**Control transformer for machine cabinets**

**Who needs it and why**
- Panel builders need an open transformer that separates a machine's 230 V control circuit from the mains.
- One type should suit sites on 230 V and on 400 V, including those that run 15 V high or low.

**Electrical targets**
- Input, 50 Hz: 215, 230, 245, 385, 400 or 415 V, chosen by wiring.
- Output: 230 V, 315 VA continuous (a standard rating).
- Within 5% at full load, at power factors from 0.5 (contactor coils) to 1. At most 10% high unloaded.
- At least 8 mm of creepage between input and output windings.
- Losses at most 45 W.
- Safety to IEC 61558-2-2. Plastics at live parts: V0.

**Installation**
- Fixed to a vertical mounting plate by four M5 screws on 90 x 73 mm centres, already drilled.
- At most 135 x 100 mm on the plate and 135 mm out from it; at most 5 kg.
- Bare copper wires from 0.5 to 4 mm², solid or stranded, without lugs. Earth wire to 4 mm².
- Voltage can be probed from the side facing away from the plate, with the wires connected.
- Loosened terminal screws stay in the unit.
- Earth terminal to fixing points: at most 0.1 ohm.

**Environment**
- Dry cabinet, 40 °C, still air, continuous duty. Windings at most 120 °C on average.
- The cabinet gives touch protection and holds the fuses.

**Business**
- 10,000 a year.
- Works cost at most €35.
- Processes and suppliers are open.

## Design

## What the ratings ask of copper and iron

The output current is 315 / 230 = 1.37 A. With 36 W of losses, the input takes about 1.54 A at 230 V, 0.89 A at 400 V, and most at 215 V: 1.65 A.

Contactor coils make the load inductive, so leakage reactance counts as well as resistance. Mechanically the unit only hangs on its plate: 4 kg is 40 N. The heavier local load is in the terminals. An M3 screw at 0.5 N·m pushes with about 0.5 / (0.2 x 0.003) = 830 N, which must not pass through plastic.

## Choosing the core and the coil

| Question | Chosen | Alternative | Why it loses |
|---|---|---|---|
| Core form | E and I sheets | Ring core | Lighter, but 1,355 turns must be shuttled through each ring; costly |
| Core size | EI 120, 41 mm stack | EI 96, 60 mm stack | Iron area times window area is only 75% as large |
| Windings | One over the other | Side by side | Too much leakage |
| Core joint | I stack butted and welded | Sheets interleaved | Less magnetising current, but sheets must be inserted one by one |
| Wire clamp | Rising cage | Wire under a screw head | Bare strands spread as the head turns |

Side-by-side windings would have 2π·50 x 4π·10⁻⁷ x 507² x 0.225 m x (52/3 + 2)/17.2 ≈ 26 ohm of leakage reactance. At power factor 0.5 that costs some 30 V. The same estimate gives 2.4 ohm for one winding over the other.

The tongue is 40 mm wide, so net iron is 40 x 41 x 0.96 = 1,574 mm². At 1.4 T this gives 4.44 x 50 x 1.4 x 0.001574 = 0.49 V a turn. The outer legs and yokes carry half the flux and are 20 mm wide.

## Six inputs from five poles

The primary runs +15, 0, -15, 230, 400, with 31, 31, 439 and 347 turns between the poles. One wire goes to one of the first three poles, the other to one of the last two.

The 400 V extension carries less current, so its wire is 0.53 mm against 0.75 mm for the rest. The secondary has 507 turns of 0.71 mm, 8% more than the 470 between 0 and 230. It gives 248 V open. Warm, the windings have 13.5 ohm seen from the output, and 248 - 1.37 x 13.5 = 229.5 V.

Layers are 8, 4 and 8. Even numbers bring the ends out at the top, by the terminals. With barrier and wrap the build is 15.6 mm, in 17.2 mm between tube and window insulator; the rest allows for bulging.

## Keeping the windings apart in a full window

Plain margins wide enough for 8 mm of creepage would take winding length. The barrier film therefore turns up both flanges as cuffs. From primary to secondary the path is 1.5 mm over the inner margin, 6.5 behind the cuff, 0.3 over its rim and 2 over the outer margin: 10.3 mm.

## Clamping a wire without loading the plastic

Each live pole has a brass bar inside a steel cage. The screw is threaded in the cage's roof and stands on the bar, so turning it lifts the cage, whose floor squeezes the wire against the bar. The force closes in metal.

- Open, the cage leaves 4.0 x 3.6 mm. The housing's 3.6 x 3.2 mm throat lies 0.2 mm inside that all round.
- A skirt on the cage closes the throat under the raised floor, so no wire slips in beneath.
- The 5 mm driver hole is smaller than the 5.6 mm screw head. Opened too far, the screw leaves its thread after 2.25 mm of rise; its domed head, dipping into the hole, has about 2.4 mm.
- A second opening leads a probe to the bar.
- The lead is soldered to a free-standing eye below the housing, so the iron stays off the plastic. A snap-on apron then covers it.

The five-pole and two-pole housings slide down dovetail grooves in the bobbin's rails and snap under them. All seven poles share one bar, cage, screw and apron.

## Earthing through the core

A steel lug sits on a corner hole of the I stack, with a toothed washer that bites the iron. Its M4 screw passes right through the core. Bare at both ends, screw and welds would close a turn round the corner's flux, so a hard-paper sleeve and a steatite washer isolate the screw at the rear. The earth wire is drawn up under the lug's arm by a threaded brass saddle. A retaining ring, in a groove near the end of the saddle's screw, stops the saddle 4 mm open.

## Making 10,000 a year

Stamping and moulding tools pay at this volume, and the cost aim favours sheets without scrap: the windows of two facing Es yield two Is.

| Pieces | Material | Process | What it asks |
|---|---|---|---|
| E and I stacks | Electrical steel M400-50A | Stamped, interlocked, welded | One outline; weld grooves on end faces |
| Foot, 1.5 mm | Galvanised steel DX51D | Blanked, formed, pierced | Slots clear of bends |
| Bobbin | PA6-GF30 V0 | Injection moulded, two side slides | Draft; lead slots along the slides |
| Window insulators | PA6-GF30 V0 | Injection moulded | Open channel |
| Housings, aprons | PA6 V0 | Injection moulded | Pockets open downward; a slide for the funnels |
| Windings | Enamelled copper | Machine wound | Rounded tube corners |
| Barrier, margins, wrap | Film and tape | Wound | Flanges to bear on |
| Current bars, saddle | Brass C260 | Progressive die; tinned, copper flashed | Holes clear of bends |
| Cages, 1 mm | Steel DC01 | Folded, tapped, case hardened, zinc plated | Thread through both roof laps |
| Earth lug, 1.5 mm | Steel S355 | Progressive die, zinc plated | Holes clear of the bend |
| Labels | Polyester film | Die cut | Plain outlines |

Screws, washers, lock nut, retaining ring and bolt sleeve are bought.

## Order of assembly

1. Wind on the bobbin the primary with its margins, the barrier, the secondary with its margins, and the wrap.
2. Put bar, cage and screw together for each pole, push them up into the housing and stake the plastic under the bar's wings.
3. Push the housings down on the rails, solder the leads, snap on the aprons.
4. Fit the window insulators; bring coil and E stack together; seat the I stack.
5. Weld the core and foot, then varnish and bake with terminals, lug seat and both faces round the foot's four slots masked.
6. Fit the earth terminal on bare metal and snap the ring on its screw; test and label.

## Check against the brief

- **Input voltages:** met, all six. Unused poles are live, up to the full 415 V range.
- **Output within 5%:** met by calculation. Lowest 229 V (warm, resistive, 215 V tap); highest about 239 V (cold, power factor 0.5).
- **Unloaded at most 10% high:** met, 248 V or 8%.
- **Creepage 8 mm:** 10.3 mm round the whole cuffs. The cuff is notched for the two output leads; there it is 7.7 mm to the lead's PTFE sleeve, which must make up the rest: it starts at the winding's edge, below the 2 mm outer margin, so the path is 7.7 + 2 = 9.7 mm. To be tested.
- **Losses 45 W:** met by calculation. 26 W copper and 10 W iron at 230 V; about 37 W at 215 V.
- **Windings 120 °C:** to be tested. 36 W over some 0.06 m² at 12 W/m²K warms the surface by 50 K; I assume 115 °C in the copper. The extension is the most heavily loaded wire, at 0.92 / 0.22 = 4.2 A/mm².
- **IEC 61558-2-2:** to be tested. **V0 plastics:** met by every moulded piece; the films and tapes are to be tested.
- **Fixing:** met, 5.8 mm slots on 90 x 73 mm. The earth terminal stands over the front left screw and blocks a straight driver; that one needs a hexagon head and a spanner. At the rear left, a 6 mm driver passes the end of the lug's screw by only about 0.5 mm.
- **Size:** met, 120 x 90 x 120.2 mm of 135 x 100 x 135. **Mass:** met, about 4.0 kg of 5.
- **Wires 0.5 to 4 mm²:** room met, a 3.6 x 3.2 mm throat for at most about 3 mm (finely stranded 4 mm²); the cage's floor and thread at 0.5 N·m are to be tested. Earth: room met for solid and coarsely stranded wire, 2.8 mm beside the screw; its hold is to be tested. Finely stranded 4 mm² stays open: unless it proves to flatten enough, the saddle must become wider and open further.
- **Probing:** met on all seven live poles, by a 5 x 3 mm opening on top, over each bar.
- **Captive screws:** met on the seven live poles and on earth. Run right out, a plain earth screw would come free and the saddle drop off, so a ring holds them together. It sits 5.2 + 3.7 = 8.9 mm below the head: washer, arm and saddle, then the saddle's travel. With its groove and 1 mm of screw behind it, that takes 10.5 mm, hence M4 x 12. Of the 4 mm opening the spring washer, let go, takes up to 1.2 mm; the 2.8 mm left admits a solid or coarsely stranded 4 mm² wire, at most about 2.7 mm thick. The ring's hold against a forced driver is to be tested.
- **Earth 0.1 ohm:** to be tested. The foot is masked round its four slots, on both faces, as varnish there would insulate the fixing points.
- **Cost €35:** not costed. Scrapless sheets, two core pieces instead of interleaving, snap fits and shared pole parts serve it.

A shorted output draws about 248 / 9.8 = 25 A cold. The transformer does not survive that for long and relies on a 1.6 A slow fuse in the cabinet.

design.py (build123d, millimetres) builds the pieces and their assembly, and ends with product, the parts list, where each made piece names the folder of its shop programs. Its other words: bodies: what moves as one, the first standing still; joins: how the copies of a body hold; joints: a tree, each at 0 in the pose drawn; stops: copies that meet at the end of a range; followers: pushed along until they touch; order: each copy with the way it comes from, and how far; show: about six seconds of the product at work; set: formed after fitting; comes_out: pulls right out; in_place: wound, tied or threaded where it sits; yearly: how many are made in a year; spec: the ratings, loads, sizes and flows of such a product; tools: tool points with their payload; harnesses: wires and cables with their ends, holds and runs, cut to length. Part 1 of 2:

FILE: design.py
"""Single-phase isolating control transformer: 230 or 400 V (+-15 V) to 230 V, 315 VA, 50 Hz, IP00, class I."""
from math import hypot, pi, radians, tan

from build123d import *


DRAFT, BLEND = 0.5, 0.6
LEAN = tan(radians(DRAFT))
STANDING = (Align.CENTER, Align.MIN)

# Foot plate: four slots for M5 on 90 x 73
FOOT_L, FOOT_W, FOOT_T, FOOT_R, FOOT_CORNER = 120, 90, 1.5, 1.8, 1.5
DECK_L, DECK_Y, DECK_Z, STEP_ANGLE, EAR_Y = 110, 22, 6, 50, 28  # the raised middle
FIX_X, FIX_Y, FIX_W, FIX_L = 90, 73, 5.8, 12
CUTOUT_X, CUTOUT_W, CUTOUT_OUT = 26, 12.5, 27.5
CUTOUT_IN = 18

# Core: EI 120, scrapless pattern
CORE_L, STACK, CORE_HOLE, E_CORNER, I_CORNER = 120, 41, 7, 4, 1.5
LEG = CORE_L / 6
WELD_R, WELD_SINK = 4, 0.5
COIL_Z, JOINT_Z, CORE_TOP = DECK_Z + 2.5 * LEG, DECK_Z + 4 * LEG, DECK_Z + 5 * LEG

# Bobbin for EI 120, about its middle
BOBBIN_H, FLANGE_X, FLANGE_Y, FLANGE_R, FLANGE_T = 57.8, 38.8, 44, 10, 1.8
BORE_PLAY, BORE_FLARE, BORE_CHAMFER, TUBE_X, TUBE_Y, TUBE_R = 0.9, 0.8, 0.6, 21.8, 22.2, 1.2
FLANGE_Z, CHAMBER = BOBBIN_H / 2, BOBBIN_H - 2 * FLANGE_T
PITCH, SLOTS, SLOT_ROOT, SLOT_MOUTH, FINGER_R = 7.5, 6, 2.8, 3.4, 1.8
RAIL_L, RAIL_Y, RAIL_Z, RAIL_H, RAIL_T, RAIL_END = 76.8, 27.5, 49, 10, 2.4, 1.8
RAIL_BACK = (STACK + BORE_PLAY) / 2
POCKETS, POCKET_W, POCKET_D, RIB_Y = 10, 6.3, 2.8, 24.3
DOVETAIL_NECK, DOVETAIL_D, DOVETAIL_FLANK, DOVETAIL_NOSE, DOVETAIL_PLAY = 1.8, 1.4, 30, 1.5, 0.1
GUSSET_T, GUSSET_H, GUSSET_Y, LIP_ROOM = 1.1, 2.2, 41, 1.2

# Window insulator; with the bobbin it is 0.4 lower than the window, so the I stack seats on the legs
COVER_X, COVER_L, COVER_T, COVER_LIP, COVER_LIP_T, COVER_MITRE = 39, 62, 0.9, 4.6, 0.9, 3.5

# Windings, from the tube outward: 0.49 V a turn at 1.4 T. Each build holds its layers of grade 1 wire, not nested,
# and a turn of film; the window has a tenth more, for the bulge. Even numbers of layers bring all ends to the top.
PRIMARY = 6.5  # 8 layers of 63 turns, 0.805 over the enamel
EXTENSION = 2.4  # 4 layers of 87 turns, 0.576 over the enamel
SECONDARY = 6.2  # 8 layers of 64 turns, 0.762 over the enamel
BARRIER, WRAP, INNER_MARGIN, OUTER_MARGIN = 0.3, 0.2, 1.5, 2  # 10 of creepage over the margins and round the cuffs
PRIMARY_WIRE = (31 + 31 + 439, 0.75, 245, 1.65)  # turns, wire, volts, amps at 215 V: +15, 0, -15, 230
EXTENSION_WIRE = (347, 0.53, 170, 0.92)  # from 230 to 400, amps at 385 V
SECONDARY_WIRE = (507, 0.71, 248, 1.37)  # 248 V open, 230 V warm at full load
CUFFS_APART = CHAMBER - 2 * BARRIER
PRIMARY_H, SECONDARY_H = CHAMBER - 2 * INNER_MARGIN, CUFFS_APART - 2 * OUTER_MARGIN
BARRIER_AT = PRIMARY + EXTENSION
SECONDARY_AT = BARRIER_AT + BARRIER
WRAP_AT = SECONDARY_AT + SECONDARY
TAP_ROOM = 1  # at the front, the two tap loops run up the first layer, flat between strips of aramid paper
LEAD_ROOM = 1.8  # at the rear, the secondary's sleeved ends are anchored on its last layer
LEAD_WAY, LEAD_IN = 2.4, LEAD_ROOM / 2

# Terminal block, from the top front edge of its rail; depths run toward -y
IN_POLES, OUT_POLES, IN_X = 5, 2, PITCH / 2
BLOCK_D, BLOCK_TOP, BLOCK_FOOT, BLOCK_KNEE, BLOCK_END, BLOCK_STEP = 15.3, 15, -13, 6, 0.55, 0.45
APRON_D, APRON_TOP, APRON_FOOT, APRON_SOLE, APRON_W, APRON_T, RIB_TOP = 16.8, -7.6, -19.7, 3.3, 7.2, 0.9, 3.8
KEEPER_W, KEEPER_T, KEEPER_FOOT, APRON_BARB, APRON_PLAY = 5.3, 2.8, -11, 0.4, 0.1
TENON_W, TENON_L, TENON_T = 3, 2.3, 1
BROW_D, BROW_Z, BROW_R = 16.3, 12, 0.8  # the lip in front of the marker
MOUTH_W, MOUTH_LOW, MOUTH_HIGH = 5.8, -7.1, 4.7  # wire funnel
THROAT_W, THROAT_H, THROAT_D, THROAT_Z = 3.6, 3.2, 11.2, -2.3  # 0.2 inside the open clamp all round, so no edge stops the wire
SCREW_D, DRIVER_HOLE, PROBE_D, PROBE_W, PROBE_L = 8.2, 5, 3, 5, 3  # the two openings on top
SEAM, GROOVE_D, GROOVE_W, GROOVE_DEPTH, PIP, PIP_Z = 0.4, 9.3, 1.4, 0.6, 1.6, 6.5
HOOK_W, HOOK_D, HOOK_H, HOOK_R, HOOK_WINDOW = 4.6, 4, 4.2, 1.5, 2.6
FIN_W, FIN_D, FIN_H = 0.9, 3, 3.8  # between the hooks
TONGUE_L, TONGUE_TIP, HOOK_PLAY, CATCH, CATCH_W = 12.5, 1, 0.2, 0.9, 2.3
WELL_W, WELL_L, WELL_TOP, HEAD_ROOM, NECK_W, PROBE_Z, SHOULDER_Z = 6.6, 6.35, 8, 5.9, 4, -1, -3
ROOF_Z = 11.4  # a screw that is opened too far runs out of its thread before its head gets here
CORING_W, CORING_L, CORING_Z = 6, 2, 5
KEEPER_D = APRON_D - APRON_T - KEEPER_T
MARKER_D, MARKER_W, MARKER_T, MARKER_TILT, MARKER_NICK = 10.9, 4.4, 0.25, 10, 0.6

# Current bar and rising cage, for wire from 0.5 to 4 mm2
BAR_T, BAR_W, BAR_R, BAR_TOP = 1.5, 3.5, 1.8, 1
WING_W, WING_FOOT, WING_PLAY, STAKE_T, STAKE_REACH = 5.9, -9.4, 0.3, 1.8, 1.3
TAG_W = 1.8  # leaves 5.7 of air between poles; the creepage from wing to wing is over 7
TAG_Z, EYE_D, EYE_W, EYE_HOLE = -14.5, 13.2, 4.4, 2  # the eye takes a doubled 0.75 wire
TAG_D = EYE_D + EYE_W / 2
CAGE_W, CAGE_L, CAGE_T, CAGE_R, CAGE_TRAVEL = 6, 5.7, 1, 0.5, 3.5
CAGE_GAP, LAP_GAP, LAP_END = 0.1, 0.15, 1.8  # the bar lands on the cage's inside radii
SKIRT_W, SKIRT_H, RELIEF_L, RELIEF_H = 2.8, 3.5, 1.8, 0.6
CAGE_FLOOR, CAGE_ROOF = BAR_TOP - BAR_T - CAGE_GAP - CAGE_TRAVEL, BAR_TOP + CAGE_GAP
CAGE_TOP = CAGE_ROOF + 2 * CAGE_T + LAP_GAP

# Earth terminal, from the lug's fixing hole
LUG_T, LUG_R, LUG_W, LUG_DROP, LUG_TOP, LUG_CORNER = 1.5, 1.2, 11, 8, 7, 1
ARM_W, ARM_L, ARM_NECK, CLAMP_Y, M4_CLEAR = 9, 19.5, 7.5, 14.5, 4.3
SADDLE_W = 12
SADDLE_T, SADDLE_L, SADDLE_H, COLLAR_H = 1.2, 9.5, 4, 1.3
SADDLE_R, SADDLE_GAP = 0.8 * SADDLE_T, 0.3  # without a wire the arm lands on the saddle's inside radii

# Rating label
LABEL_L, LABEL_W, LABEL_T, LABEL_R = 50, 26, 0.1, 1

# Standard parts: thread, pitch, head across and high, crown across; washers: bore, outside, thickness
M3, M4 = (3, 0.5, 5.6, 2.4, 3.2), (4, 0.7, 8, 3.1, 4.9)
POLE_SCREW_L, CLAMP_SCREW_L = 6, 12
WASHER, SPRING_WASHER, TOOTHED_WASHER, TEETH = (4.3, 9, 0.8), (4.1, 7.6, 0.9), (5.1, 12.2, 1.1), 16
CORE_SCREW_L, NUT_AF, NUT_HEX, NUT_H = 60, 7, 3.2, 5
SLEEVE, CERAMIC_WASHER, LARGE_WASHER = (4.2, 6.8, STACK - 1), (4.3, 12, 4), (4.3, 12, 1)
RING_BORE, RING_D, RING_GAP, RING_T, RING_GROOVE = 3.2, 7.3, 2.7, 0.6, 0.64
SADDLE_DROP = SADDLE_H - SADDLE_GAP  # as far as the arm guides the earth saddle; there the ring on its screw stops it
RING_AT = SPRING_WASHER[2] + LUG_T + SADDLE_GAP + SADDLE_T + COLLAR_H + SADDLE_DROP  # below the screw's head


def row(count):
    """The x of so many poles, slots or ribs at the terminal pitch."""
    return [(i - (count - 1) / 2) * PITCH for i in range(count)]


def both_sides(half):
    """An outline that is symmetric about its upright axis."""
    return [*half, *[(-u, v) for u, v in reversed(half) if u]]


def bent_section(middle_line, thickness, radius):
    """The section of a bent strip."""
    with BuildSketch() as section:
        with BuildLine():
            FilletPolyline(*middle_line, radius=radius + thickness / 2)
        trace(line_width=thickness)
    return section.sketch


def drafted_box(y, wide, long, start, end, corner=0):
    """A box that narrows by the draft from the height start to the height end."""
    with BuildPart() as box:
        with BuildSketch() as plan:
            Rectangle(wide, long)
            if corner:
                fillet(plan.vertices(), corner)
        extrude(amount=abs(end - start), taper=DRAFT)
    return Location((0, y, start), (0, 180 if end < start else 0, 0)) * box.part


# Middle lines of the bent pieces
STEP_Y = DECK_Y + (DECK_Z - FOOT_T) / tan(radians(STEP_ANGLE))
FOOT_LINE = both_sides([(FOOT_W / 2, FOOT_T / 2), (STEP_Y, FOOT_T / 2), (DECK_Y, DECK_Z - FOOT_T / 2)])
LUG_LINE = [(-LUG_T / 2, -LUG_DROP), (-LUG_T / 2, LUG_TOP - LUG_T / 2), (-ARM_L, LUG_TOP - LUG_T / 2)]
BAR_LINE = [(-TAG_D, TAG_Z), (-PROBE_D, TAG_Z), (-PROBE_D, BAR_TOP - BAR_T / 2), (-SCREW_D - CAGE_L / 2, BAR_TOP - BAR_T / 2)]
CAGE_X, FLOOR_Z, LOWER_LAP_Z, UPPER_LAP_Z = (CAGE_W - CAGE_T) / 2, CAGE_FLOOR - CAGE_T / 2, CAGE_ROOF + CAGE_T / 2, CAGE_TOP - CAGE_T / 2
CAGE_LINE = [(-LAP_END, LOWER_LAP_Z), (CAGE_X, LOWER_LAP_Z), (CAGE_X, FLOOR_Z), (-CAGE_X, FLOOR_Z),
             (-CAGE_X, UPPER_LAP_Z), (CAGE_W / 2, UPPER_LAP_Z)]
SKIRT_LINE = [(0, FLOOR_Z), ((CAGE_T - CAGE_L) / 2, FLOOR_Z), ((CAGE_T - CAGE_L) / 2, CAGE_FLOOR - SKIRT_H)]
SADDLE_LINE = both_sides([((SADDLE_W - SADDLE_T) / 2, z) for z in (SADDLE_H, -SADDLE_T / 2)])

# Poles 1 to 5 are the input (+15, 0, -15, 230, 400), 6 and 7 the output: x, and the side of the core
POLES = [(IN_X + x, -1) for x in row(IN_POLES)] + [(x, 1) for x in row(OUT_POLES)]
# Leads: net, winding, wires (a tap is a loop), pole, and how far from the tube the lead leaves the winding
LEADS = [("+15", "Primary winding", 1, 1, LEAD_IN), ("0", "Primary winding", 2, 2, TAP_ROOM + LEAD_IN),
         ("-15", "Primary winding", 2, 3, TAP_ROOM + LEAD_IN), ("230", "Primary winding", 1, 4, TAP_ROOM + PRIMARY - LEAD_IN),
         ("230", "Primary extension winding", 1, 4, TAP_ROOM + PRIMARY + LEAD_IN),
         ("400", "Primary extension winding", 1, 5, TAP_ROOM + BARRIER_AT - LEAD_IN),
         ("OUT 0", "Secondary winding", 1, 6, WRAP_AT + LEAD_IN), ("OUT 230", "Secondary winding", 1, 7, WRAP_AT + LEAD_IN)]


def lead_root(pole, build):
    x, side = POLES[pole - 1]
    return x, side * (TUBE_Y + build)


def make_foot_plate():
    with BuildPart() as foot:
        with BuildSketch(Plane.YZ):
            add(bent_section(FOOT_LINE, FOOT_T, FOOT_R))
        extrude(amount=FOOT_L / 2, both=True)
        with BuildSketch() as plan:
            Rectangle(FOOT_L, FOOT_W)
            with GridLocations(FOOT_L, 0, 2, 1):
                Rectangle(FOOT_L - DECK_L, 2 * EAR_Y, mode=Mode.SUBTRACT)  # room for the welds under the core
            fillet(plan.vertices(), FOOT_CORNER)
            with GridLocations(FIX_X, FIX_Y, 2, 2):
                SlotOverall(FIX_L, FIX_W, rotation=90, mode=Mode.SUBTRACT)
            with GridLocations(2 * CUTOUT_X, CUTOUT_IN + CUTOUT_OUT, 2, 2):
                Rectangle(CUTOUT_W, CUTOUT_OUT - CUTOUT_IN, mode=Mode.SUBTRACT)
        extrude(amount=DECK_Z, mode=Mode.INTERSECT)
    return foot.part


def make_e_stack():
    """Legs up; the origin lies in the joint with the I stack."""
    with BuildPart() as stack:
        with BuildSketch(Plane.XZ) as sheet:
            Rectangle(CORE_L, 4 * LEG, align=(Align.CENTER, Align.MAX))
            fillet(sheet.vertices().group_by(Axis.Y)[0], E_CORNER)
            with GridLocations(3 * LEG, 0, 2, 1):
                Rectangle(LEG, 6 * LEG, mode=Mode.SUBTRACT)
            with Locations((0, -3.5 * LEG)), GridLocations(5 * LEG, 0, 2, 1):
                Circle(CORE_HOLE / 2, mode=Mode.SUBTRACT)
            with GridLocations(CORE_L + 2 * (WELD_R - WELD_SINK), 0, 2, 1):
                Circle(WELD_R, mode=Mode.SUBTRACT)  # weld seams
        extrude(amount=STACK / 2, both=True)
    return stack.part


def make_i_stack():
    with BuildPart() as stack:
        with BuildSketch(Plane.XZ) as sheet:
            Rectangle(CORE_L, LEG, align=STANDING)
            fillet(sheet.vertices().group_by(Axis.Y)[-1], I_CORNER)
            with Locations((0, LEG / 2)), GridLocations(5 * LEG, 0, 2, 1):
                Circle(CORE_HOLE / 2, mode=Mode.SUBTRACT)
            with GridLocations(CORE_L + 2 * (WELD_R - WELD_SINK), 0, 2, 1):
                Circle(WELD_R, mode=Mode.SUBTRACT)  # weld seams
        extrude(amount=STACK / 2, both=True)
    return stack.part


def terminal_rail():
    """The front rail: a bar on ribs, with a pocket behind it for each pole's hook."""
    high = RAIL_Z - FLANGE_Z
    front = RAIL_Y + high * LEAN
    with BuildPart() as rail:
        with BuildSketch(Plane.YZ) as side:
            Polygon((-front, FLANGE_Z), (-RAIL_BACK, FLANGE_Z), (-RAIL_BACK - high * LEAN, RAIL_Z), (-RAIL_Y, RAIL_Z), align=None)
            fillet(side.vertices().group_by(Axis.Y)[-1], BLEND)
        extrude(amount=RAIL_L / 2, both=True)
        with BuildSketch(Plane.XZ):
            Polygon(*both_sides([(RAIL_L / 2, FLANGE_Z), (RAIL_L / 2 - high * LEAN, RAIL_Z)]), align=None)
        extrude(amount=FLANGE_Y, mode=Mode.INTERSECT)
        with GridLocations(PITCH, 0, POCKETS, 1):
            add(drafted_box(RAIL_T + POCKET_D / 2 - RAIL_Y, POCKET_W, POCKET_D, RAIL_Z, FLANGE_Z, BLEND), mode=Mode.SUBTRACT)
        with BuildSketch(Plane.XZ.offset(RIB_Y)), Locations((-RAIL_END, FLANGE_Z)):
            Rectangle(RAIL_L, high - RAIL_H, align=STANDING)  # open under the bar, as far as the end wall
        extrude(amount=front - RIB_Y, mode=Mode.SUBTRACT)
        with BuildSketch(Plane.XZ), Locations((0, FLANGE_Z)), GridLocations(2 * FLANGE_X, 0, 2, 1):
            Rectangle(2 * COVER_LIP, LIP_ROOM, align=STANDING)  # the insulators' lips pass here
        extrude(amount=front, mode=Mode.SUBTRACT)
    return rail.part


def dovetail(play=0):
    """Stands between two poles and slides down a groove in the rail, so that the block neither tips nor shifts"""
    flank = tan(radians(DOVETAIL_FLANK))
    with BuildPart() as key:
        for z, less in ((0, 0), (-RAIL_H, RAIL_H * LEAN), (-RAIL_H - DOVETAIL_NOSE, DOVETAIL_NOSE / 4)):
            with BuildSketch(Plane.XY.offset(z)):
                Polygon(*both_sides([(DOVETAIL_NECK / 2 + (play - less) * hypot(1, flank) + y * flank, y)
                                     for y in (-SEAM, DOVETAIL_D + play - less)]), align=None)
        loft(ruled=True)
    return key.part


def gusset():
    """A rib that runs out on the top flange."""
    root = FLANGE_Z - (FLANGE_Y - RIB_Y) * LEAN
    with BuildPart() as rib:
        with BuildSketch(Plane.YZ):
            Polygon((-TUBE_Y, root), (-TUBE_Y, FLANGE_Z + GUSSET_H), (-GUSSET_Y, root), align=None)
        extrude(amount=GUSSET_T, both=True)
        with BuildSketch():
            Polygon(*both_sides([(GUSSET_T / 2 - (GUSSET_Y - TUBE_Y) * LEAN, -GUSSET_Y), (GUSSET_T / 2, -TUBE_Y)]), align=None)
        extrude(amount=RAIL_Z, mode=Mode.INTERSECT)
    return rib.part


def make_bobbin():
    last_rib = FLANGE_X - COVER_LIP - GUSSET_T
    with BuildPart() as bobbin:
        with BuildSketch():
            RectangleRounded(2 * FLANGE_X, 2 * FLANGE_Y, FLANGE_R)
        extrude(amount=-FLANGE_Z)
        with BuildSketch() as top:
            RectangleRounded(2 * FLANGE_X, 2 * FLANGE_Y, FLANGE_R)
            with PolarLocations(0, 2), GridLocations(PITCH, 0, SLOTS, 1):  # lead slots
                Polygon(*both_sides([(SLOT_ROOT / 2, TUBE_Y), (SLOT_MOUTH / 2, FLANGE_Y)]), align=None, mode=Mode.SUBTRACT)
            fillet([v for v in top.vertices() if abs(v.Y) > GUSSET_Y and abs(v.X) < SLOTS * PITCH / 2], FINGER_R)
        extrude(amount=FLANGE_Z)
        with BuildSketch(Plane.YZ):  # the flanges thin toward the front and rear
            Polygon(*both_sides([(0, CHAMBER / 2), (FLANGE_Y, CHAMBER / 2 + FLANGE_Y * LEAN),
                                 (FLANGE_Y, FLANGE_Z - (FLANGE_Y - RIB_Y) * LEAN), (RIB_Y, FLANGE_Z)]), align=None)
            mirror(about=Plane.XZ)
        extrude(amount=FLANGE_X, dir=(1, 0, 0), both=True, mode=Mode.INTERSECT)
        with BuildSketch() as tube:
            corner = TUBE_X - TUBE_Y * LEAN
            Polygon(*both_sides([(corner, -TUBE_Y), (TUBE_X, 0), (corner, TUBE_Y)]), align=None)
            fillet([v for v in tube.vertices() if abs(v.Y) > TUBE_R], TUBE_R)
        extrude(amount=FLANGE_Z, both=True)
        with PolarLocations(0, 2):  # low walls along the yoke
            add(drafted_box(RAIL_BACK + RAIL_END / 2, 2 * (last_rib + GUSSET_T) - BORE_PLAY, RAIL_END, -FLANGE_Z, -FLANGE_Z - GUSSET_H))
        with Locations(Rot(), Rot(Y=180)), PolarLocations(0, 2), Locations([(x, 0) for x in (-last_rib, *row(POCKETS - 1), last_rib)]):
            add(gusset())
        with PolarLocations(0, 2):
            add(terminal_rail())
        for end in (FLANGE_Z, -FLANGE_Z):  # bore for the EI 120 tongue
            add(drafted_box(0, 2 * LEG + BORE_PLAY, STACK + BORE_PLAY, end, 0), mode=Mode.SUBTRACT)
        for z, flare in ((-FLANGE_Z - GUSSET_H, BORE_FLARE), (BORE_CHAMFER - FLANGE_Z, -FLANGE_T * LEAN)):  # its lead-in
            with BuildSketch(Plane.XY.offset(z)):
                Rectangle(2 * LEG + BORE_PLAY + 4 * flare, STACK + BORE_PLAY + 2 * flare)
        loft(ruled=True, mode=Mode.SUBTRACT)
        for turn, x, poles in ((0, IN_X, IN_POLES), (180, 0, OUT_POLES)):
            with Locations(Rot(Z=turn) * Pos(x, -RAIL_Y, RAIL_Z)), GridLocations(PITCH, 0, poles - 1, 1):
                add(dovetail(DOVETAIL_PLAY), mode=Mode.SUBTRACT)
    return bobbin.part


def make_window_insulator():
    """A channel over both flanges; x = 0 is the inside of its wall."""
    lean, outside = COVER_LIP * LEAN, FLANGE_Z + COVER_LIP_T
    with BuildPart() as cover:
        with BuildSketch(Plane.XZ):
            Polygon((0, 0), (COVER_T, 0), (COVER_T, outside), (0, outside), (-COVER_LIP, outside - lean),
                    (-COVER_LIP, FLANGE_Z + lean), (0, FLANGE_Z), align=None)
        extrude(amount=COVER_L / 2, both=True)
        chamfer(cover.edges().filter_by(Axis.Z).group_by(Axis.X)[0], COVER_MITRE)
        fillet(cover.edges().filter_by(Axis.Y).group_by(Axis.X)[-1].sort_by(Axis.Z)[-1], BLEND)
        mirror(about=Plane.XY)
    return cover.part


def coil_layer(start, build, high, leads=()):
    """A layer round the bobbin's tube, less the room of the leads that it is wound round."""
    with BuildPart() as layer:
        with BuildSketch():
            for out, mode in ((start + build, Mode.ADD), (start, Mode.SUBTRACT)):
                front, rear = TAP_ROOM if out else 0, LEAD_ROOM if out > SECONDARY_AT else 0
                with Locations((0, (rear - front) / 2)):
                    RectangleRounded(2 * (TUBE_X + out), 2 * (TUBE_Y + out) + front + rear, TUBE_R + out, mode=mode)
            for *_, pole, out in leads:
                with Locations(lead_root(pole, out)):
                    Circle(LEAD_WAY / 2, mode=Mode.SUBTRACT)
        extrude(amount=high / 2, both=True)
    return layer.part


def make_primary_winding():
    return coil_layer(0, PRIMARY, PRIMARY_H)


def make_primary_extension_winding():
    return coil_layer(PRIMARY, EXTENSION, PRIMARY_H)


def make_barrier():
    """Its feathered edges turn up both flanges as cuffs, over the ends of the secondary"""
    with BuildPart() as barrier:
        add(coil_layer(BARRIER_AT, BARRIER, CHAMBER))
        for side, leads in ((-1, ()), (1, LEADS[-OUT_POLES:])):
            with Locations((0, 0, side * (CHAMBER - BARRIER) / 2)):
                add(coil_layer(SECONDARY_AT, SECONDARY, BARRIER, leads))
    return barrier.part


def make_secondary_winding():
    return coil_layer(SECONDARY_AT, SECONDARY, SECONDARY_H)


def make_outer_wrap():
    return coil_layer(WRAP_AT, WRAP, CHAMBER)


def make_lower_inner_margin():
    return coil_layer(0, BARRIER_AT, INNER_MARGIN)


def make_upper_inner_margin():
    return coil_layer(0, BARRIER_AT, INNER_MARGIN, LEADS[:-OUT_POLES])


def make_lower_outer_margin():
    return coil_layer(SECONDARY_AT, SECONDARY, OUTER_MARGIN)


def make_upper_outer_margin():
    return coil_layer(SECONDARY_AT, SECONDARY, OUTER_MARGIN, LEADS[-OUT_POLES:])


def pole_hook():
    """Hangs on the rail's bar; its tongue springs back and catches under the bar."""
    inside = RAIL_T + HOOK_PLAY
    tip, under = inside + TONGUE_L * LEAN, -RAIL_H - HOOK_PLAY
    with BuildPart() as hook:
        with BuildSketch(Plane.YZ) as side:
            Polygon((-SEAM, 0), (inside, 0), (tip, -TONGUE_L), (tip + TONGUE_TIP, -TONGUE_L), (HOOK_D, 0),
                    (HOOK_D - HOOK_H * LEAN, HOOK_H), (-SEAM, HOOK_H), align=None)
            fillet(side.vertices().group_by(Axis.Y)[-1].sort_by(Axis.X)[-1], HOOK_R)
        extrude(amount=HOOK_W / 2, both=True)
        with BuildSketch(Plane.XZ):
            Polygon(*both_sides([(HOOK_W / 2 - abs(z) * LEAN, z) for z in (-TONGUE_L, 0, HOOK_H)]), align=None)
        extrude(amount=HOOK_D, both=True, mode=Mode.INTERSECT)
        with BuildSketch(Plane.YZ):
            Polygon((tip, -TONGUE_L), (tip + TONGUE_TIP / 2, under), (tip - CATCH, under), align=None)
        extrude(amount=CATCH_W / 2, both=True)
    return hook.part


def apron_keeper():
    """A short block under each funnel, well above the solder eye: the apron stops on its front and snaps behind it."""
    return drafted_box(-KEEPER_D - KEEPER_T / 2, KEEPER_W, KEEPER_T, APRON_TOP, KEEPER_FOOT)


def apron_tenon(play=0):
    """The apron hangs by this in its keeper."""
    with BuildPart() as tenon:
        with Locations((0, APRON_T / 2 - APRON_D, APRON_TOP)):
            Box(TENON_W + 2 * play, TENON_L + 2 * play, TENON_T + play, align=(Align.CENTER, Align.MIN, Align.MAX))
    return tenon.part


def upper_hollows():
    """What is open to the top of one pole."""
    with BuildPart() as hollows:
        with BuildSketch(Plane.XY.offset(BLOCK_TOP)), Locations((0, -SCREW_D)):
            Circle(DRIVER_HOLE / 2)  # smaller than the head, so the screw is captive
        extrude(amount=ROOF_Z - BLOCK_TOP, taper=2 * DRAFT)
        add(drafted_box(-PROBE_D, PROBE_W, PROBE_L, BLOCK_TOP, PROBE_Z, BLEND))  # a test probe reaches the bar here
        add(drafted_box(-MARKER_D - MARKER_W / 2, CORING_W, CORING_L, BLOCK_TOP, CORING_Z, BLEND))  # under the marker
        add(drafted_box(RAIL_T - CATCH / 2, HOOK_WINDOW, 2 * CATCH, HOOK_H, -RAIL_H - HOOK_PLAY))  # over the hook's catch
    return hollows.part


def lower_hollows():
    """What is open to the underside of one pole: bar, cage and screw go in here."""
    with BuildPart() as hollows:
        add(drafted_box(-SCREW_D, WELL_W, WELL_L, BLOCK_FOOT, WELL_TOP))  # guides the cage
        add(drafted_box(-PROBE_D - BAR_T, NECK_W, 3 * BAR_T + WING_PLAY, BLOCK_FOOT, BAR_TOP + WING_PLAY))  # the bar's leg
        add(drafted_box(-PROBE_D, WING_W + WING_PLAY, BAR_T + WING_PLAY, BLOCK_FOOT, SHOULDER_Z))  # the bar's wings
        with BuildSketch(Plane.XY.offset(WELL_TOP)), Locations((0, -SCREW_D)):
            Circle(HEAD_ROOM / 2)
        extrude(amount=ROOF_Z - WELL_TOP, taper=DRAFT)
    return hollows.part


def wire_funnel():
    with BuildPart() as funnel:
        with BuildSketch(Plane.XZ.offset(APRON_D)), Locations((0, MOUTH_LOW)):
            Rectangle(MOUTH_W, MOUTH_HIGH - MOUTH_LOW, align=STANDING)
        with BuildSketch(Plane.XZ.offset(THROAT_D)), Locations((0, THROAT_Z)):
            Rectangle(THROAT_W, THROAT_H)
        loft(ruled=True)
    return funnel.part


def moulded_housing(poles):
    end = poles * PITCH / 2 + BLOCK_END
    brow_top = BLOCK_TOP - (BROW_D - MARKER_D) * tan(radians(MARKER_TILT))
    with BuildPart() as housing:
        with BuildSketch(Plane.YZ) as side:
            Polygon((0, 0), (-PIP_Z * LEAN, PIP_Z - BLOCK_STEP), (-BLOCK_STEP, PIP_Z), ((PIP_Z - BLOCK_TOP) * LEAN - BLOCK_STEP, BLOCK_TOP),
                    (-MARKER_D, BLOCK_TOP), (-BROW_D, brow_top), (-BROW_D, BROW_Z),
                    (-BLOCK_D, BROW_Z), (-BLOCK_D, APRON_TOP), (-BLOCK_KNEE, BLOCK_FOOT), (BLOCK_FOOT * LEAN, BLOCK_FOOT), align=None)
            fillet(side.vertices().group_by(Axis.X)[0], BROW_R)
        extrude(amount=end, both=True)
        with BuildSketch(Plane.XZ):
            Polygon(*both_sides([(end - abs(z) * LEAN, z) for z in (BLOCK_FOOT, 0, BLOCK_TOP)]), align=None)
        extrude(amount=APRON_D, mode=Mode.INTERSECT)
        with BuildSketch(Plane.YZ):  # what the funnels leave of this stands between them as ribs
            Polygon((-APRON_D, APRON_TOP), (-BLOCK_D, APRON_TOP), (-BLOCK_D, RIB_TOP), (-APRON_D, RIB_TOP - BROW_R), align=None)
        extrude(amount=poles * PITCH / 2, both=True)
        for y, low, high in ((-APRON_D, APRON_TOP, RIB_TOP), (-BLOCK_D, RIB_TOP, BROW_Z), (-BLOCK_STEP, PIP_Z, BLOCK_TOP)):
            with BuildSketch(Plane.XY.offset(low)), Locations((0, y)), GridLocations(PITCH, 0, poles - 1, 1):
                Rectangle(SEAM, SEAM, rotation=45)  # seams between the poles
            extrude(amount=high - low, mode=Mode.SUBTRACT)
        with GridLocations(PITCH, 0, poles - 1, 1):
            add(drafted_box(0, PIP, PIP, 0, PIP_Z))  # the pips between the hooks run down to the parting
            add([drafted_box(FIN_D / 2, FIN_W, FIN_D, 0, FIN_H), dovetail()])
        with BuildSketch(Plane.XY.offset(BLOCK_TOP)), Locations((-end, -GROOVE_D), (end, -GROOVE_D)):
            Rectangle(2 * GROOVE_DEPTH, GROOVE_W)
        extrude(amount=-BLOCK_TOP, taper=DRAFT, mode=Mode.SUBTRACT)
        with GridLocations(PITCH, 0, poles, 1):
            add([pole_hook(), apron_keeper()])
            for hollow in (upper_hollows(), lower_hollows(), wire_funnel(), apron_tenon(APRON_PLAY)):
                add(hollow, mode=Mode.SUBTRACT)
    return housing.part


def staked_housing(poles):
    """A hot fork, astride each tag, sinks into the grooves' mouths and upsets their walls under the bar's wings"""
    groove = BAR_T + WING_PLAY
    with BuildPart() as housing:
        add(moulded_housing(poles))
        with BuildSketch(Plane.XY.offset(WING_FOOT)), Locations((0, -PROBE_D - groove / 2)), GridLocations(PITCH, 0, poles, 1):
            Rectangle(WING_W + WING_PLAY, groove, align=STANDING)
            Rectangle(TAG_W, groove - WING_PLAY / 2, align=STANDING, mode=Mode.SUBTRACT)
        extrude(amount=-STAKE_T)
        with BuildSketch(Plane.XY.offset(BLOCK_FOOT)), Locations((0, -PROBE_D)), GridLocations(PITCH, 0, poles, 1):
            Rectangle(WING_W + WING_PLAY, groove + 2 * STAKE_REACH)
            Rectangle(TAG_W + WING_PLAY, groove + 2 * STAKE_REACH, mode=Mode.SUBTRACT)
        extrude(amount=STAKE_T, mode=Mode.SUBTRACT)
    return housing.part


def make_input_housing():
    return staked_housing(IN_POLES)


def make_output_housing():
    return staked_housing(OUT_POLES)


def make_apron():
    """Covers one pole's tag; it is pushed on from the front after soldering, and its barbs snap behind the keeper."""
    inside, barb = APRON_W / 2 - APRON_T, APRON_PLAY - KEEPER_D
    with BuildPart() as apron:
        add(drafted_box(-APRON_D / 2, APRON_W, APRON_D, APRON_TOP, APRON_FOOT))
        with BuildSketch(Plane.XY.offset(APRON_TOP)), Locations((0, APRON_T - APRON_D)):
            Rectangle(2 * inside, APRON_D, align=STANDING)
        extrude(amount=APRON_FOOT - APRON_TOP, taper=-DRAFT, mode=Mode.SUBTRACT)
        with BuildSketch(Plane.XY.offset(APRON_TOP)):
            Polygon((inside - APRON_BARB, barb), (inside + APRON_BARB, barb), (inside + APRON_BARB, barb + 6 * APRON_BARB), align=None)
            mirror(about=Plane.YZ)
        extrude(amount=KEEPER_FOOT - APRON_TOP)
        with BuildSketch(Plane.YZ):
            Polygon((-APRON_D, APRON_FOOT), (APRON_SOLE - APRON_D, APRON_FOOT), (-BLOCK_KNEE, BLOCK_FOOT),
                    (-BLOCK_D, APRON_TOP), (-APRON_D, APRON_TOP), align=None)
        extrude(amount=APRON_W, both=True, mode=Mode.INTERSECT)
        add(apron_tenon())
    return apron.part


# One wing of the bar's leg, upward, and one side of its eye, from the tip
BAR_EDGE = [(TAG_W / 2, WING_FOOT), (WING_W / 2, WING_FOOT), (WING_W / 2, SHOULDER_Z), (BAR_W / 2, SHOULDER_Z)]
EYE_EDGE = [(TAG_W / 2, -EYE_W / 2), (EYE_W / 2, -TAG_W / 2), (EYE_W / 2, TAG_W / 2), (TAG_W / 2, EYE_W / 2)]


def make_current_bar():
    """A C of strip: the upper arm lies in the cage, the lower one is a free-standing tag, into whose eye the lead is hooked and soldered."""
    with BuildPart() as bar:
        with BuildSketch(Plane.YZ):
            add(bent_section(BAR_LINE, BAR_T, BAR_R))
        extrude(amount=WING_W / 2, both=True)
        with BuildSketch(Plane.XZ):
            Polygon(*both_sides([(TAG_W / 2, TAG_Z - BAR_T), *BAR_EDGE, (BAR_W / 2, BAR_TOP)]), align=None)
        extrude(amount=APRON_D, mode=Mode.INTERSECT)
        with BuildSketch(Plane.XY.offset(TAG_Z)), Locations((0, -EYE_D)):
            Polygon(*both_sides(EYE_EDGE), align=None)
        extrude(amount=BAR_T / 2, both=True)
        with Locations((0, -EYE_D, TAG_Z)):
            Hole(EYE_HOLE / 2, BAR_T)
    return bar.part


def make_clamp_cage():
    """A loop of strip. The screw is threaded in both laps of its roof and stands on the bar; its floor squeezes the wire against the bar."""
    with BuildPart() as cage:
        with BuildSketch(Plane.XZ):
            add(bent_section(CAGE_LINE, CAGE_T, CAGE_R))
        extrude(amount=CAGE_L / 2, both=True)
        with BuildSketch(Plane.XY.offset(CAGE_FLOOR + RELIEF_H)), Locations((0, -CAGE_L / 2)):
            Rectangle(CAGE_W, RELIEF_L, align=STANDING)
        extrude(amount=-SKIRT_H, mode=Mode.SUBTRACT)
        with BuildSketch(Plane.YZ):  # the skirt leads the wire in, and shuts the throat under the raised floor
            add(bent_section(SKIRT_LINE, CAGE_T, CAGE_R))
        extrude(amount=SKIRT_W / 2, both=True)
        with BuildSketch():
            Circle(M3[0] / 2)
        extrude(amount=CAGE_TOP, mode=Mode.SUBTRACT)
    return cage.part


def make_earth_lug():
    with BuildPart() as lug:
        with BuildSketch(Plane.YZ):
            add(bent_section(LUG_LINE, LUG_T, LUG_R))
        extrude(amount=LUG_W / 2, both=True)
        with BuildSketch() as plan:
            Polygon(*both_sides([(ARM_W / 2, -ARM_L), (ARM_W / 2, -ARM_NECK - LUG_T), (LUG_W / 2, -ARM_NECK), (LUG_W / 2, 0)]), align=None)
            fillet(plan.vertices().filter_by_position(Axis.Y, -ARM_L, -ARM_NECK), LUG_CORNER)
        extrude(amount=LUG_DROP, both=True, mode=Mode.INTERSECT)
        fillet(lug.edges().filter_by(Axis.Y).group_by(Axis.Z)[0], LUG_CORNER)
        with Locations(Plane.XZ, (0, -CLAMP_Y, LUG_TOP)):
            Hole(M4_CLEAR / 2, LUG_T)
    return lug.part


def make_earth_saddle():
    """Draws the earth wire, hooked round the screw, up against the lug's arm, which keeps it from turning; z = 0 is its floor."""
    with BuildPart() as saddle:
        with BuildSketch(Plane.XZ):
            add(bent_section(SADDLE_LINE, SADDLE_T, SADDLE_R))
        extrude(amount=SADDLE_L / 2, both=True)
        fillet(saddle.edges().filter_by(Axis.X).group_by(Axis.Z)[-1], LUG_CORNER)
        with BuildSketch():
            Circle((M4[0] + SADDLE_T) / 2)  # drawn collar
        extrude(amount=-SADDLE_T - COLLAR_H)
        Hole(M4[0] / 2)
    return saddle.part


def sticker(long, wide, thick, nicks=0):
    with BuildPart() as label:
        with BuildSketch():
            RectangleRounded(long, wide, LABEL_R)
            if nicks:
                with GridLocations(PITCH, wide, nicks, 2):  # between the poles' fields
                    RegularPolygon(MARKER_NICK, 4, mode=Mode.SUBTRACT)
        extrude(amount=thick)
    return label.part


def make_rating_label():
    return sticker(LABEL_L, LABEL_W, LABEL_T)


def make_input_marker():
    return sticker(IN_POLES * PITCH, MARKER_W, MARKER_T, IN_POLES - 1)


def make_output_marker():
    return sticker(OUT_POLES * PITCH, MARKER_W, MARKER_T, OUT_POLES - 1)


def make_screw(size, length):
    """ISO 7045 or DIN 7985 pan head with a cross recess."""
    d, _, head, high, crown = size
    with BuildPart() as screw:
        with BuildSketch(Plane.XZ):
            with BuildLine():
                Polyline((crown / 2, high), (0, high), (0, -length), (0.38 * d, -length), (d / 2, 0.12 * d - length),
                         (d / 2, 0), (head / 2, 0), (head / 2, 0.42 * high))
                RadiusArc((crown / 2, high), (head / 2, 0.42 * high), 0.6 * high)
            make_face()
        revolve()
        for plane in (Plane.XZ, Plane.YZ):
            with BuildSketch(plane):
                Polygon(*both_sides([(d / 6, high / 4), (0.45 * crown, high)]), align=None)
            extrude(amount=d / 8, both=True, mode=Mode.SUBTRACT)
    return screw.part


def make_earth_screw():
    """A pan head screw with a groove for the ring that keeps the saddle on it."""
    with BuildPart() as screw:
        add(make_screw(M4, CLAMP_SCREW_L))
        with BuildSketch(Plane.XY.offset(-RING_AT)):
            Circle(M4[0])
            Circle(RING_BORE / 2, mode=Mode.SUBTRACT)
        extrude(amount=-RING_GROOVE, mode=Mode.SUBTRACT)
    return screw.part


def make_retaining_ring():
    """Open toward the rear, as it is pushed on from the front; z = 0 is its upper face."""
    with BuildPart() as ring:
        with BuildSketch():
            Circle(RING_D / 2)
            Circle(RING_BORE / 2, mode=Mode.SUBTRACT)
            Rectangle(RING_GAP, RING_D, align=STANDING, mode=Mode.SUBTRACT)
        extrude(amount=-RING_T)
    return ring.part


def make_washer(bore, outside, thick, teeth=0):
    with BuildPart() as washer:
        with BuildSketch():
            Circle(outside / 2)
            Circle(bore / 2, mode=Mode.SUBTRACT)
            if teeth:
                with PolarLocations(outside / 2, teeth):
                    Rectangle(thick, thick, rotation=45, mode=Mode.SUBTRACT)
        extrude(amount=thick)
    return washer.part


def make_lock_nut():
    with BuildPart() as nut:
        with BuildSketch():
            RegularPolygon(NUT_AF / 2, 6, major_radius=False)
        extrude(amount=NUT_HEX)
        with BuildSketch():
            Circle(0.48 * NUT_AF)
        extrude(amount=NUT_H)
        Hole(M4[0] / 2)
    return nut.part


def on_rail(x, side):
    return Location((x, side * RAIL_Y, COIL_Z + RAIL_Z), (0, 0, 90 + 90 * side))


def on_earth_hole(y, side):
    """On the core's upper left hole, facing away from the core."""
    return Location((EARTH_X, side * y, EARTH_Z), (-90 * side, 0, 0))

EARTH_X, EARTH_Z, LUG_Y = -2.5 * LEG, JOINT_Z + LEG / 2, STACK / 2 + TOOTHED_WASHER[2]
CLAMP_AT = (EARTH_X, -LUG_Y - CLAMP_Y, EARTH_Z + LUG_TOP)
COIL, INNER_MARGIN_Z, OUTER_MARGIN_Z = Pos(0, 0, COIL_Z), (PRIMARY_H + INNER_MARGIN) / 2, (SECONDARY_H + OUTER_MARGIN) / 2
MARKER = Pos(0, -MARKER_D, BLOCK_TOP) * Rot(X=MARKER_TILT) * Pos(0, -MARKER_W / 2)
CAGES = [on_rail(*pole) * Pos(0, -SCREW_D) for pole in POLES]

if __name__ == "__main__":
    insulator, apron = make_window_insulator(), make_apron()
    bar, cage, pole_screw = make_current_bar(), make_clamp_cage(), make_screw(M3, POLE_SCREW_L)
    spring_washer = make_washer(*SPRING_WASHER)
    assembly = Compound(children=[
        Location() * make_foot_plate(),  # Foot plate-1
        Pos(0, 0, JOINT_Z) * make_e_stack(),  # E stack-1
        Pos(0, 0, JOINT_Z) * make_i_stack(),  # I stack-1
        COIL * make_bobbin(),  # Bobbin-1
        COIL * Pos(Z=-INNER_MARGIN_Z) * make_lower_inner_margin(),  # Lower inner margin-1
        COIL * Pos(Z=INNER_MARGIN_Z) * make_upper_inner_margin(),  # Upper inner margin-1
        COIL * make_primary_winding(),  # Primary winding-1
        COIL * make_primary_extension_winding(),  # Primary extension winding-1
        COIL * make_barrier(),  # Barrier-1
        COIL * Pos(Z=-OUTER_MARGIN_Z) * make_lower_outer_margin(),  # Lower outer margin-1
        COIL * Pos(Z=OUTER_MARGIN_Z) * make_upper_outer_margin(),  # Upper outer margin-1
        COIL * make_secondary_winding(),  # Secondary winding-1
        COIL * make_outer_wrap(),  # Outer wrap-1
        *[COIL * Rot(Z=turn) * Pos(COVER_X, 0) * insulator for turn in (0, 180)],  # Window insulator
        on_rail(IN_X, -1) * make_input_housing(),  # Input housing-1
        on_rail(0, 1) * make_output_housing(),  # Output housing-1
        on_rail(IN_X, -1) * MARKER * make_input_marker(),  # Input marker-1
        on_rail(0, 1) * MARKER * make_output_marker(),  # Output marker-1
        *[on_rail(*pole) * apron for pole in POLES],  # Apron
        *[on_rail(*pole) * bar for pole in POLES],  # Current bar
        *[place * cage for place in CAGES],  # Clamp cage
        *[place * Pos(Z=BAR_TOP + POLE_SCREW_L) * pole_screw for place in CAGES],  # Terminal screw
        on_earth_hole(STACK / 2, -1) * make_washer(*TOOTHED_WASHER, TEETH),  # Toothed washer-1
        Pos(EARTH_X, -LUG_Y, EARTH_Z) * make_earth_lug(),  # Earth lug-1
        on_earth_hole(LUG_Y + LUG_T, -1) * make_washer(*WASHER),  # Washer-1
        on_earth_hole(LUG_Y + LUG_T + WASHER[2], -1) * spring_washer,  # Spring washer-1
        on_earth_hole(LUG_Y + LUG_T + WASHER[2] + SPRING_WASHER[2], -1) * make_screw(M4, CORE_SCREW_L),  # Lug screw-1
        on_earth_hole(-SLEEVE[2] / 2, 1) * make_washer(*SLEEVE),  # Insulating sleeve-1
        on_earth_hole(STACK / 2, 1) * make_washer(*CERAMIC_WASHER),  # Insulating washer-1
        on_earth_hole(STACK / 2 + CERAMIC_WASHER[2], 1) * make_washer(*LARGE_WASHER),  # Large washer-1
        on_earth_hole(STACK / 2 + CERAMIC_WASHER[2] + LARGE_WASHER[2], 1) * make_lock_nut(),  # Lock nut-1
        Pos(CLAMP_AT) * Pos(Z=-LUG_T - SADDLE_GAP) * make_earth_saddle(),  # Earth saddle-1
        Pos(CLAMP_AT) * spring_washer,  # Spring washer-2
        Pos(CLAMP_AT) * Pos(Z=SPRING_WASHER[2]) * make_earth_screw(),  # Earth screw-1
        Pos(CLAMP_AT) * Pos(Z=SPRING_WASHER[2] - RING_AT) * make_retaining_ring(),  # Retaining ring-1
        Pos(IN_X, 0, CORE_TOP) * make_rating_label(),  # Rating label-1
    ])


def lead(number, net, winding, wires, pole, build):
    """A winding's own enamelled wire, in a PTFE sleeve from the winding's edge on, led up through the flange's slot,
    hooked into its pole's eye and soldered."""
    x, y = lead_root(pole, build)
    side = POLES[pole - 1][1]
    high, (_, wire, _, amps) = WINDINGS[winding]
    root, slot = Vector(x, y, COIL_Z + high / 2), Vector(x, y, COIL_Z + FLANGE_Z + LEAD_IN)
    tag = Vector(x, side * (RAIL_Y + EYE_D), COIL_Z + RAIL_Z + TAG_Z - BAR_T / 2)
    out = (slot - tag).normalized()
    length = 0.8 * ((slot - root).length + (tag + out - slot).length) + 0.2 * (tag + out - root).length  # rounded at the slot
    return {"name": f"Lead {number}", "after": "@input block" if side < 0 else "@output block",
            "ends": {"coil": {"on": f"{winding}-1", "by": "lead", "at": list(root), "out": UP},
                     "tag": {"on": f"Current bar-{pole}", "by": "solder", "at": list(tag), "out": list(out)}},
            "runs": [["coil", round(length, 1), "tag"]],
            "wires": [[net, "coil.1", "tag.1", f"{pi * wire ** 2 / 4:.2f} mm2 PTFE white", amps]] * wires}


def block_steps(name, poles):
    """Each pole's bar, cage and screw go together, then up into the housing, which is staked; the block is pushed down on its rail."""
    clamps = [{"group": f"pole {n}", "steps": [
        {"put": [f"Clamp cage-{n}"]},
        {"put": [f"Current bar-{n}"], "from": [0, -POLES[n - 1][1], 0], "travel": 12},
        {"put": [f"Terminal screw-{n}"], "from": UP, "travel": 10}]} for n in poles]
    return [*clamps,
            {"group": f"{name.lower()} block", "steps": [
                {"put": [f"{name} housing-1"]}, *[{"put": [f"@pole {n}"], "from": DOWN, "travel": 35} for n in poles]]},
            {"put": [f"@{name.lower()} block"], "from": UP, "travel": 25}]


WINDINGS = {"Primary winding": (PRIMARY_H, PRIMARY_WIRE), "Primary extension winding": (PRIMARY_H, EXTENSION_WIRE),
            "Secondary winding": (SECONDARY_H, SECONDARY_WIRE)}
UP, DOWN, FRONT, REAR = [0, 0, 1], [0, 0, -1], [0, -1, 0], [0, 1, 0]
ALL = range(1, len(POLES) + 1)
INPUT, OUTPUT = ALL[:IN_POLES], ALL[IN_POLES:]
SHUT, RUN_OUT, EARTH_OUT = 360 * CAGE_TRAVEL / M3[1], 360 * (CAGE_TOP - BAR_TOP) / M3[1], 360 * SADDLE_DROP / M4[1]
# The coil's layers in the order of winding, each with what it is wound on; an upper margin goes over leads that stand already
LAYERS = [("Lower inner margin", "Bobbin"), ("Primary winding", "Bobbin"), ("Primary extension winding", "Primary winding"),
          ("Upper inner margin", "Bobbin"), ("Barrier", "Primary extension winding"),
          ("Lower outer margin", "Barrier"), ("Secondary winding", "Barrier"), ("Upper outer margin", "Barrier"),
          ("Outer wrap", "Secondary winding")]
MADE = [
    (["Foot plate"], "galvanised steel DX51D", "#a39c80 varnish"),
    (["Earth lug"], "structural steel S355", "zinc steel"),  # the cold-forming grade S355MC
    (["Clamp cage"], "steel DC01", "zinc steel"),
    (["Earth saddle"], "brass C260", "copper"),
    (["E stack", "I stack"], "electrical steel M400-50A", "#8a867c varnish"),
    (["Bobbin"], "PA6-GF30 V0", "#dcc896 plastic"),
    (["Window insulator"], "PA6-GF30 V0", "#ddd0b4 plastic"),
    (["Primary winding", "Primary extension winding", "Secondary winding"], "copper winding", "copper"),
    (["Barrier", "Lower inner margin", "Upper inner margin", "Lower outer margin", "Upper outer margin"], "insulation winding", "#c9a878 plastic"),
    (["Outer wrap"], "insulation winding", "#a5745a plastic"),
    (["Input housing", "Output housing", "Apron"], "PA6 V0", "#e8482a plastic"),
    (["Current bar"], "brass C260", "tin"),
    (["Input marker", "Output marker", "Rating label"], "polyester film", "white plastic")]

product = {
    "name": "Single-phase isolating control transformer, 315 VA",
    "yearly": 10000,
    "pieces": {
        **{name: {"folder": name.lower().replace(" ", "_"), "material": material, "finish": finish, "set": name.endswith("housing")}
           for names, material, finish in MADE for name in names},
        "Terminal screw": {"bought": f"ISO7045 M3x{POLE_SCREW_L}"},
        "Earth screw": {"bought": f"pan head screw M4 x {CLAMP_SCREW_L} with a groove for a 3.2 retaining ring",
                        "finish": "copper", "material": "brass", "grams": 2.1,
                        "threads": [{"male": True, "d": M4[0], "pitch": M4[1], "from": [0, 0, 0], "to": [0, 0, -RING_AT]}]},
        "Retaining ring": {"bought": "retaining ring DIN 6799, 3.2 x 0.6", "finish": "zinc steel", "material": "spring steel", "grams": 0.1},
        "Lug screw": {"bought": f"pan head screw DIN 7985 M4 x {CORE_SCREW_L}", "finish": "zinc steel", "material": "steel", "grams": 5,
                      "threads": [{"male": True, "d": M4[0], "pitch": M4[1], "from": [0, 0, 0], "to": [0, 0, -CORE_SCREW_L]}]},
        "Washer": {"bought": "ISO7089 M4"},
        "Lock nut": {"bought": "ISO10511 M4"},
        "Spring washer": {"bought": "spring lock washer M4, DIN 127 B, 4.1 x 7.6 x 0.9",
                          "finish": "zinc steel", "material": "spring steel", "grams": 0.2},
        "Toothed washer": {"bought": "toothed contact washer NF E 25-511, 5.1 x 12.2 x 1.1",
                           "finish": "zinc steel", "material": "spring steel", "grams": 0.8},
        # The sleeve centres the lug's screw in the core. With the steatite washer it also keeps the screw off the sheets:
        # screw and weld would else close a turn round the corner's flux
        "Insulating sleeve": {"bought": "hard paper bolt sleeve 4.2 x 6.8 x 40", "finish": "brown plastic", "material": "phenolic laminate", "grams": 1.2},
        "Insulating washer": {"bought": "steatite washer 4.3 x 12 x 4", "finish": "white ceramic", "material": "steatite", "grams": 1.1},
        "Large washer": {"bought": "large washer ISO7093 M4, 12 x 1", "finish": "zinc steel", "material": "steel", "grams": 0.8}},
    "bodies": {
        "frame": ["Foot plate-1"], "earth screw": ["Earth screw-1", "Retaining ring-1"], "earth saddle": ["Earth saddle-1"],
        **{f"screw {n}": [f"Terminal screw-{n}"] for n in ALL}, **{f"cage {n}": [f"Clamp cage-{n}"] for n in ALL}},
